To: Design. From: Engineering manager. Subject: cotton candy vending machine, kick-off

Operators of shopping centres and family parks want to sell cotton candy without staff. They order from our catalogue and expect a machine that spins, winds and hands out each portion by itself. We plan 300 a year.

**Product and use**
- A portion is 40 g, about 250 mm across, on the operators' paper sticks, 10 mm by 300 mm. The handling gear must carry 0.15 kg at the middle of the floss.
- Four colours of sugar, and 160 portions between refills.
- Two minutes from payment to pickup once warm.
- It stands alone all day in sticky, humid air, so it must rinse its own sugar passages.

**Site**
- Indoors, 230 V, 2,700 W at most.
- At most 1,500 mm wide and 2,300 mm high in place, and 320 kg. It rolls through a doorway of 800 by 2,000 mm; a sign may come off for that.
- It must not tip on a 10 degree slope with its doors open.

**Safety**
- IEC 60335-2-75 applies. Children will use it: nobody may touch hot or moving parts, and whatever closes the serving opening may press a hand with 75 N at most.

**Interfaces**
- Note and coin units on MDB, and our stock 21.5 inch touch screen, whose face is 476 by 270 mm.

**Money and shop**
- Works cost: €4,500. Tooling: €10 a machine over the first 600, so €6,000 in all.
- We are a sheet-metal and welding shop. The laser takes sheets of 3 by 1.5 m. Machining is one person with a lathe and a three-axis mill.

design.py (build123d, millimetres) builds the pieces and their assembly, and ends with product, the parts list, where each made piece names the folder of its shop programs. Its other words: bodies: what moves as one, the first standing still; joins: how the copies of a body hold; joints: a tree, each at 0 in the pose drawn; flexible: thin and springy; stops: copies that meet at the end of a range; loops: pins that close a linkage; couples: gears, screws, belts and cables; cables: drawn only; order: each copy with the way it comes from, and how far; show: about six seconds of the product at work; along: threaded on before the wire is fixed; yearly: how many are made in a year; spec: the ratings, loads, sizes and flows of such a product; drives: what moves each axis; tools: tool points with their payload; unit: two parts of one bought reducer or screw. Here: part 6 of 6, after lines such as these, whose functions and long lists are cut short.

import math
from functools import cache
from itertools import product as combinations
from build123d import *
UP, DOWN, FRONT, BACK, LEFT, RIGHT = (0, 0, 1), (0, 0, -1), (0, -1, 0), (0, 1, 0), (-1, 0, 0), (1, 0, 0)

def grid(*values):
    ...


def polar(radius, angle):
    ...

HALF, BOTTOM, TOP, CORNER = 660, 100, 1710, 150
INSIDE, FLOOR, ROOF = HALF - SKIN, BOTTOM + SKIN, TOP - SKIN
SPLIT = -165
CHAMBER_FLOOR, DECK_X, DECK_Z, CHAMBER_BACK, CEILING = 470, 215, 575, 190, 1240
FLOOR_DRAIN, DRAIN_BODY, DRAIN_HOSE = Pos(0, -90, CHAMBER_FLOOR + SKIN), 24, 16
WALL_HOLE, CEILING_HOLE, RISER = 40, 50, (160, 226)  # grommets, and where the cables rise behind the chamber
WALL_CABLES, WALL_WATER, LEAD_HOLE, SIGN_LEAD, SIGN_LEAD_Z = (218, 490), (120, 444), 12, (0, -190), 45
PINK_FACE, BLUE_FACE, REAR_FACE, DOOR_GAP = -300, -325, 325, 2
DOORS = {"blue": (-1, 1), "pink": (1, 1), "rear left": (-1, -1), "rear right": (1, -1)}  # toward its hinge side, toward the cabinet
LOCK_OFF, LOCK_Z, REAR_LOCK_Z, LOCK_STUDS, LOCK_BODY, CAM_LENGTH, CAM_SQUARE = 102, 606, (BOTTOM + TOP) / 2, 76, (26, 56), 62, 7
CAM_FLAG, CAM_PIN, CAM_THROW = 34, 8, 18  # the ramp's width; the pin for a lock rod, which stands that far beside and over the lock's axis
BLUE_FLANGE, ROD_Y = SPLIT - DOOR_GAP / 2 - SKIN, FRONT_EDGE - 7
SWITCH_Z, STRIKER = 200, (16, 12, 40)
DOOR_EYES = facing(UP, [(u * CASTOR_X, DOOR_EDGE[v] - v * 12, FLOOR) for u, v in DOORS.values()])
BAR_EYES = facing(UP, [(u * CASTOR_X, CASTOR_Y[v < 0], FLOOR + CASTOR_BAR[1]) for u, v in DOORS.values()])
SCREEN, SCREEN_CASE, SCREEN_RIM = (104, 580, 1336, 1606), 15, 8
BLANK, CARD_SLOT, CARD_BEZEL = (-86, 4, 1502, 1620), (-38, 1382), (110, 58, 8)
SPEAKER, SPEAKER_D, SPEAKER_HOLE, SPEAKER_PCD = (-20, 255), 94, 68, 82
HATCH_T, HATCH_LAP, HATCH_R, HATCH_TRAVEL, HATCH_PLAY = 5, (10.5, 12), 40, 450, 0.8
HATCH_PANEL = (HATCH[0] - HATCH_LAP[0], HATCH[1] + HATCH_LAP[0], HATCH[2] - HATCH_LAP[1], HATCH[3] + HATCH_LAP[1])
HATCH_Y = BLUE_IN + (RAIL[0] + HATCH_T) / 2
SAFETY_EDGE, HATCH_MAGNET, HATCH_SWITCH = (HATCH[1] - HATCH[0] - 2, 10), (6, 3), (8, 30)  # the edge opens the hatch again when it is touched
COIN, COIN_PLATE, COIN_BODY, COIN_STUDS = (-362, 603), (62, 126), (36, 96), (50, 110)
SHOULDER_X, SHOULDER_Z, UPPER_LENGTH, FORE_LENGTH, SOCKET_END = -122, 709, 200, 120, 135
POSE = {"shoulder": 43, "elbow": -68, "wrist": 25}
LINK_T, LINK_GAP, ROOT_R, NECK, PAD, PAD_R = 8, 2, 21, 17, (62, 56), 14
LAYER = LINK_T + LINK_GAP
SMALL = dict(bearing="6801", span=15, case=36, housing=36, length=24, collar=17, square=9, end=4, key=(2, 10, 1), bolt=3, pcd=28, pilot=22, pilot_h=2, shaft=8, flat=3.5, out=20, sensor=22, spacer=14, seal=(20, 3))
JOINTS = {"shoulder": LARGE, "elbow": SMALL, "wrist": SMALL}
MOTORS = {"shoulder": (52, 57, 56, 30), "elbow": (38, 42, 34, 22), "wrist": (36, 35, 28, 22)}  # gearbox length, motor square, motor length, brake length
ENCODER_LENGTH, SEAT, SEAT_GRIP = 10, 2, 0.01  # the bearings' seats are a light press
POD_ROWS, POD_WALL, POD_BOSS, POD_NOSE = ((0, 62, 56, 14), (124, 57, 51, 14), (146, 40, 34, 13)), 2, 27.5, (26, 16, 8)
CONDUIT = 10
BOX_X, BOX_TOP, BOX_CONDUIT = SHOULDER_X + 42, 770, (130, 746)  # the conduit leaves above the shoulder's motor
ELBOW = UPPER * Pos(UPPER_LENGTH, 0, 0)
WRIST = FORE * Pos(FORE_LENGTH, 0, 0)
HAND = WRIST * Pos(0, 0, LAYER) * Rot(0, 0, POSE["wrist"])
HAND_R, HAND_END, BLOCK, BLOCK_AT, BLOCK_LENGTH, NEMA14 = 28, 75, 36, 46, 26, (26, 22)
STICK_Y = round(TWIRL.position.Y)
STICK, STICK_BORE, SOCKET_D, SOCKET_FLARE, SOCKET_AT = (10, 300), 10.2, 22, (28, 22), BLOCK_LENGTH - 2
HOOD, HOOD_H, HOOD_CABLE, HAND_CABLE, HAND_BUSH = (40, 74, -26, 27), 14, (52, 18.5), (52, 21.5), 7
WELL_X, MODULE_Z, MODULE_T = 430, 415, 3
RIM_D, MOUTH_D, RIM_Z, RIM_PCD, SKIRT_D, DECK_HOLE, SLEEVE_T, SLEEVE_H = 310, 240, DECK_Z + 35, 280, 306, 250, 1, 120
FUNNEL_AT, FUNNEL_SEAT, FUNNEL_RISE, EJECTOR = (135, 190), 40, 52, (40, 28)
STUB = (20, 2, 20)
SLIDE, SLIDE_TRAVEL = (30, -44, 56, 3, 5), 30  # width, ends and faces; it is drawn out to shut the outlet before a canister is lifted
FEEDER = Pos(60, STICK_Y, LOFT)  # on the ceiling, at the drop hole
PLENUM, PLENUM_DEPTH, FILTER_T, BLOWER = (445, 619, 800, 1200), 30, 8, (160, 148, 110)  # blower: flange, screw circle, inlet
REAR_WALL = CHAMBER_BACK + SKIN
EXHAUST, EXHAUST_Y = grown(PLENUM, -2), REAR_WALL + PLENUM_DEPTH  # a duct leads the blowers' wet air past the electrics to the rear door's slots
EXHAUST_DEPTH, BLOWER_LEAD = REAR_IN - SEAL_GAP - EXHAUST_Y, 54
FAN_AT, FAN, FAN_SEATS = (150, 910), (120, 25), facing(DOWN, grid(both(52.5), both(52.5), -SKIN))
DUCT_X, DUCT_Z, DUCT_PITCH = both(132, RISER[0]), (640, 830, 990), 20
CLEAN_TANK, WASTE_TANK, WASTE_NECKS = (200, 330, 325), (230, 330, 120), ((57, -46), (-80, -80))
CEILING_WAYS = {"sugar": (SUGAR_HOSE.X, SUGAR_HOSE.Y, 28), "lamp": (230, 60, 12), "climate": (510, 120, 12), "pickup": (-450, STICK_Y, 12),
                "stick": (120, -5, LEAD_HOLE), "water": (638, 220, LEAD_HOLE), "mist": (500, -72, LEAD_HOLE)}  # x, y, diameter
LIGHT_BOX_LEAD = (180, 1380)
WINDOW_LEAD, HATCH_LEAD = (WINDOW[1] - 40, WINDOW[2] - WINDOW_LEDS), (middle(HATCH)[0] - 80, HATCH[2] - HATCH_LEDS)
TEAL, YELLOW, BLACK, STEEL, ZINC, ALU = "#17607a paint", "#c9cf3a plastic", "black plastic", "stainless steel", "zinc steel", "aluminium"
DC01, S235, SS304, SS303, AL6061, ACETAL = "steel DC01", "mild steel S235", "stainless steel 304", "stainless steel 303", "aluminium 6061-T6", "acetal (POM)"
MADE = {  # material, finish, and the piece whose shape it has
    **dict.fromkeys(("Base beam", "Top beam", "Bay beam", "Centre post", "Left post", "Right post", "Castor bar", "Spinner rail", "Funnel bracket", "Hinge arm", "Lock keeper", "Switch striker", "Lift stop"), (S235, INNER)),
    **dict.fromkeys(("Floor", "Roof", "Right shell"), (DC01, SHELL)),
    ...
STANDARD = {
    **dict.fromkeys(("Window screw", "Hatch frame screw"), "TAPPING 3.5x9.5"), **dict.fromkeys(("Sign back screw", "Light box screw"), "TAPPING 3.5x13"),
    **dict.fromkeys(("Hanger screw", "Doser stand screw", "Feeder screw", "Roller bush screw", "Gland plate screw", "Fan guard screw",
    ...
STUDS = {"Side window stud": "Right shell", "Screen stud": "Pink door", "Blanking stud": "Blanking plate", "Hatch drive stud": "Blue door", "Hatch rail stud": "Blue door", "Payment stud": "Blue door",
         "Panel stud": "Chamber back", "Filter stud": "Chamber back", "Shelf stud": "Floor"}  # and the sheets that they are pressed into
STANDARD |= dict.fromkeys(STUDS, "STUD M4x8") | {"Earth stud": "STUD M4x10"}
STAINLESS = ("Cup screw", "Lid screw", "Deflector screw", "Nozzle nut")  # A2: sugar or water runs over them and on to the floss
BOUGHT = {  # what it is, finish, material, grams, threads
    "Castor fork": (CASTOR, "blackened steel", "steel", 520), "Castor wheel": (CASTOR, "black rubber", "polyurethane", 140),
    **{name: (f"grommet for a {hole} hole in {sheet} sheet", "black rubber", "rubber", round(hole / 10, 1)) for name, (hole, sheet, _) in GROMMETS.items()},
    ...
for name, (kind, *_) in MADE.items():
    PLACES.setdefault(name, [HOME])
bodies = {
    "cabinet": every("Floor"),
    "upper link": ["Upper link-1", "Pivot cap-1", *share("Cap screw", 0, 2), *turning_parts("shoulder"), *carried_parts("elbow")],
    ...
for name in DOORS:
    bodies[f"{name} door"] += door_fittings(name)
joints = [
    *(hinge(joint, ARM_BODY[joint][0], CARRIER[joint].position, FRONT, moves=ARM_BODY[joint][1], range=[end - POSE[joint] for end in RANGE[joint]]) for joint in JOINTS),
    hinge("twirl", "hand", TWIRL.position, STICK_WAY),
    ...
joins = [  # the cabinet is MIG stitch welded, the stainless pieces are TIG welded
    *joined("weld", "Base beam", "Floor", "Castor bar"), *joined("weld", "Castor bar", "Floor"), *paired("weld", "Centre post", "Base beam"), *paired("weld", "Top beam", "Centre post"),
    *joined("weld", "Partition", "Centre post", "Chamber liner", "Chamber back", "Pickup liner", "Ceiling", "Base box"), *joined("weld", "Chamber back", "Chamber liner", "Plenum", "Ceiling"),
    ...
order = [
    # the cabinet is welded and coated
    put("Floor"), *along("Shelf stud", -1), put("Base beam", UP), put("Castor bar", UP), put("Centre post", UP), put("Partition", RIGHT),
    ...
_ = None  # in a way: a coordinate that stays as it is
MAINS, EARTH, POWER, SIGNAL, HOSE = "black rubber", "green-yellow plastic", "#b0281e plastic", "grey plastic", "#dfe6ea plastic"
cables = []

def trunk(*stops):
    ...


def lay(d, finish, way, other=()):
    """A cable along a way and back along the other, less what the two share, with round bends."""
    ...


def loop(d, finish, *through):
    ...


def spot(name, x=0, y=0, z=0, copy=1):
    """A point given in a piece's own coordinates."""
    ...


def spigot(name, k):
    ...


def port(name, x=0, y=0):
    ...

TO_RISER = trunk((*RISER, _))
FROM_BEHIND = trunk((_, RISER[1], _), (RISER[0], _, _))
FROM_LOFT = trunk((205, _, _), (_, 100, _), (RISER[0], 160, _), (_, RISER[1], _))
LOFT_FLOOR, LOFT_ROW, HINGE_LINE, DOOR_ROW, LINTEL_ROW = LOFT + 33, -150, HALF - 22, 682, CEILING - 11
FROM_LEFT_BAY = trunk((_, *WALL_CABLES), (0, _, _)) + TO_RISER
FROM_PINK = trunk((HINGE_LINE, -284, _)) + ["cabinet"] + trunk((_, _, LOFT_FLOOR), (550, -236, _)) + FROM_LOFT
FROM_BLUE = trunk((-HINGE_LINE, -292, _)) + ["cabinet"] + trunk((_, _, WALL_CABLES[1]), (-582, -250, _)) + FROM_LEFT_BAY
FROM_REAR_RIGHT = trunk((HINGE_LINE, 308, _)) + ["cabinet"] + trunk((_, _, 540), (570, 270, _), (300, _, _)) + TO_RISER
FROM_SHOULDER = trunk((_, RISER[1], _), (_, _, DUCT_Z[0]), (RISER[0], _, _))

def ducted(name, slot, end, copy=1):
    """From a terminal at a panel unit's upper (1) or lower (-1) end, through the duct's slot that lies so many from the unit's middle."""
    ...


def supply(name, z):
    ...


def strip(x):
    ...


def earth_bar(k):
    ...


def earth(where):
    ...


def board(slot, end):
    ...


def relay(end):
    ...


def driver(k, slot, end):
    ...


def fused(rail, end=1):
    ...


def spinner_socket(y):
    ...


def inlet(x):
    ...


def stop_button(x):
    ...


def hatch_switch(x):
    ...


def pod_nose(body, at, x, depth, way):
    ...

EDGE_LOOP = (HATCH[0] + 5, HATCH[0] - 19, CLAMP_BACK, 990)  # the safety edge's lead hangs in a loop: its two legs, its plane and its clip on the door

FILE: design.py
# Rail      source                  volts  amps  feeds
# mains     inlet, breaker, filter  230    12    both supplies; heater 5.2 A by the contactor and its driver
# 24 V      drive supply, fuses     24     2     controller board with sensors and payment (3 A fuse); stop circuit with the hatch motor (1 A fuse)
# 24 V cut  contactor, fuses        24     23    stepper drivers 1 to 4 (3, 1.5, 0.8 and 1 A, and the brakes; 5 A fuses), spinner driver (8.3 A) and relay module (8 A; 10 A fuses), roller and cradle (1 A fuses)
# 12 V      light supply, fuses     12     10    screen with its card reader and speaker (5 A fuse), each lamp (3 A fuses)
# The stop button and the four door switches lie in series and feed the hatch's H-bridge; from there the circuit goes on through the hatch switch to the contactor's coil.
# Its poles cut both heater leads and the 24 V of all other drives, and the arm's three brakes fall in: nothing but the hatch has power while the hatch is open.
# Shoulder motor, encoder, brake and home sensor: driver 1, four leads through the base box.
# Elbow, wrist and twirl motors with encoders, brakes and home sensors: drivers 2 to 4, by the arm socket and the conduit from pod to pod.
# The encoders are absolute; the home sensors set their zero once, and check it at each serving.
# Spinner motor: spinner driver; induction coil: heater driver; its infrared thermocouple, which looks at the cup: controller board; all by the spinner socket.
# Dosers, pumps, valves, humidifier, blowers and door fan: a relay channel and a lead each. Drivers, relays, roller and cradle take their orders by RS-485.
# Hatch motor: the board's H-bridge, limited to 0.43 A. Safety edge, hatch, stick, pickup and level sensors: the board's inputs.
# Payment: its MDB current loop. Screen: RS-232. Service display and climate sensor: RS-485.
for d, finish, way, other in [
    (8, MAINS, inlet(-8), [spot("Breaker", -27, -10, -40), *FROM_LOFT]),
    (8, MAINS, [spot("Breaker", -27, 10, -40), *FROM_LOFT], [spot("Mains filter", -35, 9, 16), *TO_RISER]),
    (8, MAINS, [spot("Mains filter", -35, -2, 14), spot("Terminal strip", 75, -4, 14)], []),
    (6, MAINS, strip(44), supply("Drive supply", 1130)), (6, MAINS, strip(19), supply("Light supply", 1130)), (6, MAINS, strip(-6), ducted("Contactor", -0.5, 1)),
    (6, MAINS, ducted("Contactor", -0.5, -1), ducted("Heater driver", 0.5, -1)), (6, MAINS, ducted("Heater driver", 0.5, 1), spinner_socket(-16)),
    (7, "white silicone", [spot("Ring heater", -68, 5, 9.5), (_, _, MODULE_Z + 21), spot("Spinner socket", -25, -6, 21)], []),
    (4, EARTH, inlet(8), earth("cabinet")), (4, EARTH, earth("cabinet"), earth_bar(-2)), (4, EARTH, strip(-31), earth_bar(-1)), (4, EARTH, spinner_socket(16), earth_bar(0)),
    *((4, EARTH, earth(door), earth_bar(1)) for door in DOORS), (4, EARTH, [spot("Earth washer", z=8, copy=6), (_, _, CEILING - 16), *TO_RISER], earth_bar(2)),
    (4, EARTH, [spot("Earth washer", z=8, copy=7), (_, -40, _), (_, _, LOFT_FLOOR), *FROM_LOFT], earth_bar(2)),
    # 24 V and the drives
    (6, POWER, supply("Drive supply", 1090), ducted("Contactor", 0.5, 1)), (6, POWER, ducted("Contactor", 0.5, -1), fused("24 V cut", -1)),
    (6, POWER, fused("24 V cut"), ducted("Spinner driver", 1, 1)), *((5, POWER, fused("24 V cut"), driver(k, 0.5, 1)) for k in range(1, 5)), (6, POWER, fused("24 V cut"), relay(1)),
    (6, POWER, supply("Drive supply", 1050), fused("24 V", -1)), (4, POWER, fused("24 V"), board(3, 1)), (6, POWER, supply("Light supply", 1090), fused("12 V", -1)),
    (4, SIGNAL, board(3, -1), driver(1, -0.5, 1)), *((3, SIGNAL, driver(k, -0.5, 1), driver(k + 1, -0.5, 1)) for k in (1, 2, 3)),
    (4, SIGNAL, driver(4, -0.5, 1), ducted("Spinner driver", -1, 1)), (4, SIGNAL, ducted("Spinner driver", -1, 1), relay(-1)),
    (3, SIGNAL, board(2, 1), ducted("Heater driver", -0.5, 1)), (3, SIGNAL, board(2, -1), spinner_socket(5)),
    (6, MAINS, ducted("Spinner driver", 0, -1), spinner_socket(-5)), (6, MAINS, [spot("Spinner motor", -28.5, 0, 70), spot("Spinner socket", 18, 0, 70), (_, _, MODULE_Z + 30)], []),
    (5, MAINS, [spot("Shoulder motor", -20, 28.5, -90), (_, _, 754), *FROM_SHOULDER], driver(1, -0.5, -1)),
    (4, SIGNAL, [spot("Shoulder encoder", 0, 0, -sum(MOTORS["shoulder"][2:]) - MOTORS["shoulder"][0] - ENCODER_LENGTH), *FROM_SHOULDER], driver(1, 0.5, -1)), (3, POWER, [spot("Shoulder brake", 0, -27.5, -123), (_, _, 668), *FROM_SHOULDER], driver(1, 0.5, -1)),
    (2, SIGNAL, [spot("Home sensor", 0, 0, -20), *FROM_SHOULDER], driver(1, 0.5, -1)),
    *((5, MAINS, [spot("Arm socket", -25, 0, 14), *trunk((-100, RISER[1], DUCT_Z[0]), (RISER[0], _, _))], driver(k, 0.5, -1)) for k in (2, 3, 4)),
    # the stop circuit
    (3, POWER, fused("24 V"), stop_button(6)), (3, POWER, stop_button(-6), [spot("Door switch", 9.5, 0, 7, 2), (-120, _, _), *FROM_BEHIND]),
    *((2, POWER, [spot("Door switch", 0, 7, 8.5, k), (_, _, SWITCH_Z - 30), spot("Door switch", 0, -30, 8.5, k + 1), (_, _, SWITCH_Z - 7)], []) for k in (1, 3)),
    (3, POWER, [spot("Door switch", 9.5, 0, 7), (-410, _, _), spot("Door switch", 235, 0, 7, 4), spot("Door switch", 9.5, 0, 7, 4)], []),
    (3, POWER, [spot("Door switch", 9.5, 0, 7, 3), (-60, _, _), *TO_RISER], board(-3, -1)),
    (3, POWER, board(-3, -1), hatch_switch(4)), (3, POWER, hatch_switch(-4), ducted("Contactor", -0.5, 1)),
    # feeders, pumps and fans
    *((4, POWER, [spot("Doser motor", 0, 0, -82, k), *trunk((_, -10, _)), *FROM_LOFT], relay(1)) for k in range(1, 5)),
    *((d, finish, [*way, *FROM_LOFT], end) for d, finish, end, x in ((4, POWER, fused("24 V cut"), 6), (3, SIGNAL, board(3, -1), -6))
      for way in ([spot("Roller motor", x, 0, -82), (_, LOFT_ROW, _)], [spot("Cradle motor", x, 0, -82)])),
    *((4, POWER, [spot(name, x, y, 44), *FROM_BEHIND], relay(-1)) for name, x, y in (("Air pump", 14, 42), ("Water pump", 0, 25), ("Water valve", 0, 15), ("Humidifier", 45, -30))),
    *((4, POWER, [spot("Blower", 39, 0, BLOWER_LEAD, k), (EXHAUST[0] - 22, _, _), *trunk((_, _, DUCT_Z[2]), (396, RISER[1], _), (RISER[0], _, _))], relay(1)) for k in (1, 2)),
    (4, POWER, ["rear right door", spot("Door fan", FAN[0] / 2, 0, 15), (FAN_AT[0] + FAN[0], _, _), (_, _, PLENUM[2] - 20), *FROM_REAR_RIGHT], relay(-1)),
    # sensors
    (3, SIGNAL, [spot("Stick sensor", 0, 0, -20), (_, CEILING_WAYS["stick"][1], _), (CEILING_WAYS["stick"][0], _, _), (_, _, LOFT_FLOOR), *FROM_LOFT], board(1, 1)),
    (4, SIGNAL, [spot("Climate sensor"), (_, _, LOFT_FLOOR), (_, 50, _), *FROM_LOFT], board(0, 1)),
    (4, SIGNAL, [spot("Service display", 0, -20, -35), (_, -125, _), *FROM_LOFT], board(-1, 1)),
    (3, SIGNAL, [spot("Clean tank", 50, 135, CLEAN_TANK[2]), *FROM_LEFT_BAY], board(1, -1)), (3, SIGNAL, [spot("Waste tank", -70, WASTE_TANK[1] / 2, 90), *FROM_BEHIND], board(1, -1)),
    (3, SIGNAL, [spot("Pickup sensor"), (_, _, LOFT_FLOOR), (_, LOFT_ROW, _), *FROM_LOFT], board(0, -1)),
    # the blue door
    (4, POWER, ["blue door", spot("Hatch motor", 0, 68, -12.5), (_, _, 1370), *FROM_BLUE], board(-3, -1)), (3, SIGNAL, hatch_switch(0), board(-2, -1)),
    (3, SIGNAL, ["blue door", spot("Hatch sensor", -2.5, 0, -18), (-250, _, _), (_, _, LINTEL_ROW), *FROM_BLUE], board(-2, -1)),
    (3, SIGNAL, ["blue door", EDGE_LOOP[1:], (_, _, EDGE_LOOP[3] + 40), *FROM_BLUE], board(-1, -1)),
    (5, SIGNAL, ["blue door", spot("Note acceptor", -20, 50, -35), (_, _, DOOR_ROW), *FROM_BLUE], board(-3, 1)),
    (4, SIGNAL, ["blue door", spot("Note acceptor", 20, 50, -35), (_, _, DOOR_ROW), spot("Coin acceptor", 0, DOOR_ROW - COIN[1], -35), spot("Coin acceptor", 0, COIN_BODY[1] / 2, -35)], []),
    (4, POWER, ["blue door", (HATCH_LEAD[0], BLUE_FACE - 2, HATCH_LEAD[1]), (_, -292, _), *FROM_BLUE], fused("12 V")),
    # the pink door and the lamps
    (5, POWER, ["pink door", (SCREEN[1], -282, 1440), *FROM_PINK], fused("12 V")), (4, SIGNAL, ["pink door", (SCREEN[1], -282, 1420), *FROM_PINK], board(-2, 1)),
    (4, SIGNAL, ["pink door", (SCREEN[0], -280, CARD_SLOT[1]), spot("Card reader", 35, 0, -20)], []),
    (4, SIGNAL, ["pink door", (SCREEN[0], -274, SCREEN[2] + 14), (SPLIT + 9, -288, _), (_, _, SPEAKER[1]), spot("Speaker", -26, 0, -26)], []),
    (4, POWER, ["pink door", (WINDOW_LEAD[0], PINK_FACE - 2, WINDOW_LEAD[1]), (_, -284, _), *FROM_PINK], fused("12 V")),
    (4, POWER, ["pink door", spot("Emblem lamp", *polar(110, 15), -4), (560, -286, 360), *FROM_PINK], fused("12 V")),
    (4, POWER, [spot("Sign lamp", SIGN_LEAD[0], SIGN_LEAD_Z), (_, SIGN_LEAD[1], _), (_, _, ROOF - 24), *trunk((RISER[0], _, _), (_, _, LOFT_FLOOR)), *FROM_LOFT], fused("12 V")),
    (4, POWER, [(HALF, *LIGHT_BOX_LEAD), (595, _, _), (_, -25, _), *FROM_LOFT], fused("12 V")),
    (4, POWER, [(*CEILING_WAYS["lamp"][:2], CEILING), (_, _, LOFT_FLOOR), *FROM_LOFT], fused("12 V")),
    # sugar, air and water
    (STUB[0], HOSE, [spot("Hose stub", 0, 0, -STUB[2]), (_, _, 780), (WELL_X + FUNNEL_AT[0], _, 640), (_, _, 570), spot("Sugar funnel", 0, 0, 45)], []),
    (12, HOSE, [spot("Sugar funnel", 0, 0, -32), (_, _, port("sugar")[2]), (_, STICK_Y, _), port("sugar", 31)], []),
    (STUB[0], HOSE, [spot("Hose stub", 0, 0, -STUB[2], 2), (_, _, FLOOR + WASTE_TANK[2])], []),
    (DRAIN_HOSE, HOSE, [spot("Floor drain", z=-26), (_, _, 395), spot("Waste tank", *WASTE_NECKS[1], 230), (_, _, FLOOR + WASTE_TANK[2])], []),
    (8, HOSE, [spigot("Air pump", 1), (_, _, port("air")[2]), (WELL_X, _, _), port("air", 0, -27)], []),
    (8, HOSE, [spigot("Water pump", 0), (_, *WALL_WATER), (-205, _, _), spot("Clean tank", 70, 60, 430), spot("Clean tank", 0, 110, 430), (_, _, FLOOR + 6)], []),
    (8, HOSE, [spigot("Water pump", 1), (_, _, 225), (*spigot("Water valve", 0)[:2], _), spigot("Water valve", 0)], []),
    (6, HOSE, [spigot("Water valve", 1), (_, _, 275), (*spigot("Humidifier", 1)[:2], _), spigot("Humidifier", 1)], []),
    (8, HOSE, [spigot("Water valve", 2), (_, _, port("water")[2]), (_, STICK_Y, _), port("water", -27)], []),
    (12, HOSE, [spigot("Humidifier", 0), (_, _, 410), (WELL_X - 113, _, _), (_, _, RIM_Z - SLEEVE_H + 20)], []),
    (6, HOSE, [spigot("Water valve", 3), (_, _, 270), (*CEILING_WAYS["water"][:2], _), (_, _, LOFT_FLOOR), (_, CEILING_WAYS["mist"][1], _), (CEILING_WAYS["mist"][0], _, _), spot("Mist nozzle", 0, 0, 176), spot("Mist nozzle", 0, 0, 30)], []),
]:
    lay(d, finish, way, other)

# The arm's conduit loops outside the links, from the base box to the elbow's pod, the wrist's pod and the hood. Its first loop is 350 long, for the swing to the pickup bay.
NOSE, BESIDE = POD_ROWS[-1][0] + POD_NOSE[2], (CONDUIT + 1) / 2
PLUGS = {joint: SMALL["length"] + MOTORS[joint][0] + sum(MOTORS[joint][2:]) + ENCODER_LENGTH for joint in ("elbow", "wrist")}
ARM_LOOM = spot("Arm socket", 0, -11, 18)
loop(CONDUIT, MAINS, ("cabinet", ARM_LOOM, LEFT), ("cabinet", (SHOULDER_X, REAR_WALL - 2, BOX_CONDUIT[1]), FRONT), ("cabinet", (SHOULDER_X, BOX_CONDUIT[0] + 36, BOX_CONDUIT[1]), FRONT),
     ("cabinet", (BOX_X - 4, *BOX_CONDUIT), RIGHT), ("cabinet", (BOX_X + 4, *BOX_CONDUIT), RIGHT),
     ("cabinet", (-42, 95, 730), (0.3, -1, -0.5)), ("cabinet", (-8, 62, 705), RIGHT), ("cabinet", (22, 110, 712), (0, 1, 0.3)), ("upper link", (18, 175, 785), (0, 0.1, 1)),
     pod_nose("upper link", ELBOW, -BESIDE, NOSE + 2, FRONT), pod_nose("upper link", ELBOW, -BESIDE, PLUGS["elbow"], FRONT))
# The second loop is 195 long, and arches sideways along the back wall.
ARCH_R, ARCH_LEAN = 37, 45
arch = [WRIST * Pos(x, 0, -NOSE - LAYER - ARCH_R) * Rot(0, 0, way * ARCH_LEAN) * Pos(-way * ARCH_R, 0, 0) for x, way in ((BESIDE - FORE_LENGTH, -1), (-BESIDE, 1))]
loop(CONDUIT, MAINS, pod_nose("upper link", ELBOW, BESIDE, PLUGS["elbow"], BACK), pod_nose("upper link", ELBOW, BESIDE, NOSE, BACK), *(("forearm", at.position, Plane(at).x_dir) for at in arch),
     pod_nose("forearm", WRIST, -BESIDE, NOSE + LAYER, FRONT), pod_nose("forearm", WRIST, -BESIDE, PLUGS["wrist"], FRONT))
loop(CONDUIT, MAINS, pod_nose("forearm", WRIST, BESIDE, PLUGS["wrist"], BACK), pod_nose("forearm", WRIST, BESIDE, NOSE + 4, BACK),
     ("hand", spot("Cable hood", 30, 25, -NOSE - 52), Vector(spot("Cable hood", 50, 54)) - HAND.position), ("hand", spot("Cable hood", 55, 52, -NOSE - 12), FRONT),
     ("hand", spot("Cable hood", *HOOD_CABLE, -HOOD_H - 14), FRONT), ("hand", spot("Cable hood", *HOOD_CABLE, -HOOD_H + 4), FRONT))
lay(4, SIGNAL, ["hand", spot("Cable hood", *HOOD_CABLE, -HOOD_H + 4), spot("Wrist plate", *HAND_CABLE, 0), spot("Wrist plate", *HAND_CABLE, 22), spot("Wrist plate", 25, 19.5, 22)])
for k, body in ((2, "upper link"), (3, "forearm")):
    lay(2, SIGNAL, [body, spot("Home sensor", 0, 0, -20, k), spot("Home sensor", 0, 0 if k == 2 else -3.5, -75, k)])
edge_z = HATCH_PANEL[2] - SAFETY_EDGE[1] / 2
loop(3, SIGNAL, ("hatch", (EDGE_LOOP[0], HATCH_Y, edge_z), BACK), ("hatch", (EDGE_LOOP[0], EDGE_LOOP[2], edge_z - 12), DOWN), ("hatch", (sum(EDGE_LOOP[:2]) / 2, EDGE_LOOP[2], edge_z - 24), LEFT),
     ("hatch", (*EDGE_LOOP[1:3], edge_z - 12), UP), ("blue door", EDGE_LOOP[1:], UP))
for (name, (u, v)), near, far in zip(DOORS.items(), DOOR_EYES, BAR_EYES):  # the doors' stays lie slack
    a, b = near.position, far.position
    loop(2, STEEL, (f"{name} door", a + (6 * u, 0, 1), (u, 0, 1)), (f"{name} door", a + (45 * u, 6 * v, 90), UP), ("cabinet", (a + b) / 2 + (5 * u, 0, 145), (-u, v / 2, 0)), ("cabinet", b + (-6 * u, 0, 1), (u / 3, 0, -1)))


def arm_at(upper, fore, stick, **more):
    """Joint values for the links' slopes, in degrees from level."""
    return {"shoulder": upper - POSE["shoulder"], "elbow": fore - upper - POSE["elbow"], "wrist": stick - fore - POSE["wrist"], **more}


def upright_at(x, z, **more):
    """Joint values that put the wrist there, with the stick upright."""
    dx, dz = x - SHOULDER_X, z - SHOULDER_Z
    bend = math.acos((dx ** 2 + dz ** 2 - UPPER_LENGTH ** 2 - FORE_LENGTH ** 2) / (2 * UPPER_LENGTH * FORE_LENGTH))
    upper = math.atan2(dz, dx) - math.atan2(FORE_LENGTH * math.sin(bend), UPPER_LENGTH + FORE_LENGTH * math.cos(bend))
    return arm_at(round(math.degrees(upper), 1), round(math.degrees(upper + bend), 1), 90, **more)


DROP_X, STICK_TIP = FEEDER.position.X, SOCKET_END + STICK[1] - 45
product = {
    "name": "Cotton candy vending machine",
    "yearly": 300,
    "pieces": {
        **{name: {"folder": (like or [name])[0].lower().replace(" ", "_"), "material": material, "finish": finish, **({"flexible": True} if name == "Grip spring" else {})} for name, (material, finish, *like) in MADE.items()},
        **{name: {"bought": what, "finish": finish, "material": material, "grams": grams, **({"threads": taps[0]} if taps else {})} for name, (what, finish, material, grams, *taps) in BOUGHT.items()},
        **{name: {"bought": size, **({"finish": MADE[STUDS[name]][1]} if name in STUDS else {"finish": STEEL, "material": SS304} if name in STAINLESS else {})} for name, size in STANDARD.items()},
    },
    "bodies": bodies,
    "joins": joins,
    "joints": joints,
    "stops": [
        *({"joint": "hatch", "at": at, "between": ["Hatch panel-1", f"Hatch stop-{k}"]} for k, at in ((1, 0), (3, HATCH_TRAVEL))),
        *({"joint": f"canister slide {k}", "at": at, "between": [f"Canister slide-{k}", f"Sugar canister-{k}"]} for k, at in grid(range(1, 5), (0, SLIDE_TRAVEL))),
    ],
    "loops": [{"between": ["lock rod", "blue lock"], "type": "slot", "at": [SPLIT - LOCK_OFF + CAM_THROW, ROD_Y, LOCK_Z + CAM_THROW], "axis": BACK, "along": RIGHT}],
    "couples": [
        *({"follows": f"{joint} rotor", "drive": joint, "ratio": ratio, "between": [f"{joint.capitalize()} rotor-1", f"{joint.capitalize()} output-1"], "unit": True} for joint, ratio in zip(JOINTS, (20, 20, 14))),
        {"follows": "spinner rotor", "drive": "spinner", "between": ["Motor pulley-1", "Spindle pulley-1"], "belt": "Spinner belt-1"},
        # The pulley drives the hatch, by the clamp on the belt's straight run; belts and pulleys are drawn without teeth
        {"follows": "hatch pulley", "drive": "hatch", "ratio": 6, "between": ["Hatch pulley-1", "Belt clamp-1"], "belt": "Hatch belt-1"},
        {"follows": "hatch idler", "drive": "hatch pulley", "between": ["Hatch idler-1", "Hatch pulley-1"], "belt": "Hatch belt-1"},
    ],
    "drives": [
        {"joint": "shoulder", "by": ["Shoulder motor-1", "Shoulder rotor-1"], "rated": 8, "peak": 14, "speed": 60, "brake": True},
        {"joint": "elbow", "by": ["Elbow motor-1", "Elbow rotor-1"], "rated": 3, "peak": 4.5, "speed": 90, "brake": True},
        {"joint": "wrist", "by": ["Wrist motor-1", "Wrist rotor-1"], "rated": 1, "peak": 1.3, "speed": 90, "brake": True},
        {"joint": "twirl", "by": ["Twirl motor-1", "Twirl rotor-1"], "rated": 0.15, "peak": 0.2, "speed": 2400},
        {"joint": "spinner", "by": ["Spinner motor-1", "Spinner rotor-1"], "rated": 0.38, "peak": 0.8, "speed": 30000},
        *({"joint": f"doser {k}", "by": [f"Doser motor-{k}", f"Doser motor shaft-{k}"], "rated": 1, "peak": 3, "speed": 360} for k in range(1, 5)),
        {"joint": "stick roller", "by": ["Roller motor-1", "Roller motor shaft-1"], "rated": 1.5, "peak": 3, "speed": 60},
        {"joint": "cradle", "by": ["Cradle motor-1", "Cradle motor shaft-1"], "rated": 1.5, "peak": 3, "speed": 60},
        {"joint": "hatch", "by": ["Hatch motor-1", "Hatch motor shaft-1"], "rated": 25, "peak": 35, "speed": 150, "brake": True},  # its worm locks itself
    ],
    "tools": [{"on": "Stick socket-1", "at": list((HAND * Pos(STICK_TIP - 100, 0, LINK_T + BLOCK / 2)).position), "payload_kg": 0.15}],  # the middle of the floss
    "cables": cables,
    "order": order,
    "show": [
        {"move": upright_at(DROP_X, 950, **{"stick roller": 360}), "seconds": 0.6},  # a stick drops into the cradle
        {"move": {"cradle": 90}, "seconds": 0.4},  # and through the guide into the socket
        *({"move": upright_at(DROP_X, z), "seconds": 0.1} for z in (905, 860, 815, 755)),  # draws it straight out
        {"move": upright_at(140, 750, cradle=0), "seconds": 0.3}, {"move": upright_at(140, CEILING - STICK_TIP), "seconds": 0.2},  # seats it against the ceiling
        {"move": upright_at(140, 750), "seconds": 0.2}, {"move": upright_at(140, 600), "seconds": 0.2},  # ducks under the blade
        {"move": arm_at(15, -35, 5, **{"doser 1": 720, "spinner": 1440}), "seconds": 0.5},  # lays it over the well
        {"move": arm_at(4, 56, 0, **{"twirl": 1440, "spinner": 5760, "doser 2": 720}), "seconds": 1.2, "steady": True},  # winds the floss, and rises as it grows
        {"move": arm_at(22, 70, 30, twirl=2160), "seconds": 0.6}, {"move": arm_at(4, 56, 0), "seconds": 0.3},  # shapes it on the blade
        *({"move": arm_at(*slopes), "seconds": 0.5} for slopes in ((-34, -22, 76), (-20, 45, 135), (56, 168, 179), (135, 215, 108))),
        {"move": {"hatch": HATCH_TRAVEL}, "seconds": 0.6}, {"move": {"hatch": 0}, "seconds": 0.5},  # the arm stands on its brakes until the floss is taken and the hatch is shut
        {"move": {"shoulder": 0, "elbow": 0, "wrist": 0}, "seconds": 0.8},
    ],
    "spec": {"size": [1320, 650, 2020], "grams": 280000, "volts": 230, "watts": 2700, "hot": {"Head cup-1": 200, "Head lid-1": 200, "Ring heater-1": 100, "Exhaust duct-1": 50},
             "flows": [{"of": "air", "bar": 0.3, "in": list(port("air", 0, -27)), "out": list(spot("Head cup", 20, 0, 14)), "bore": 3}]},
}
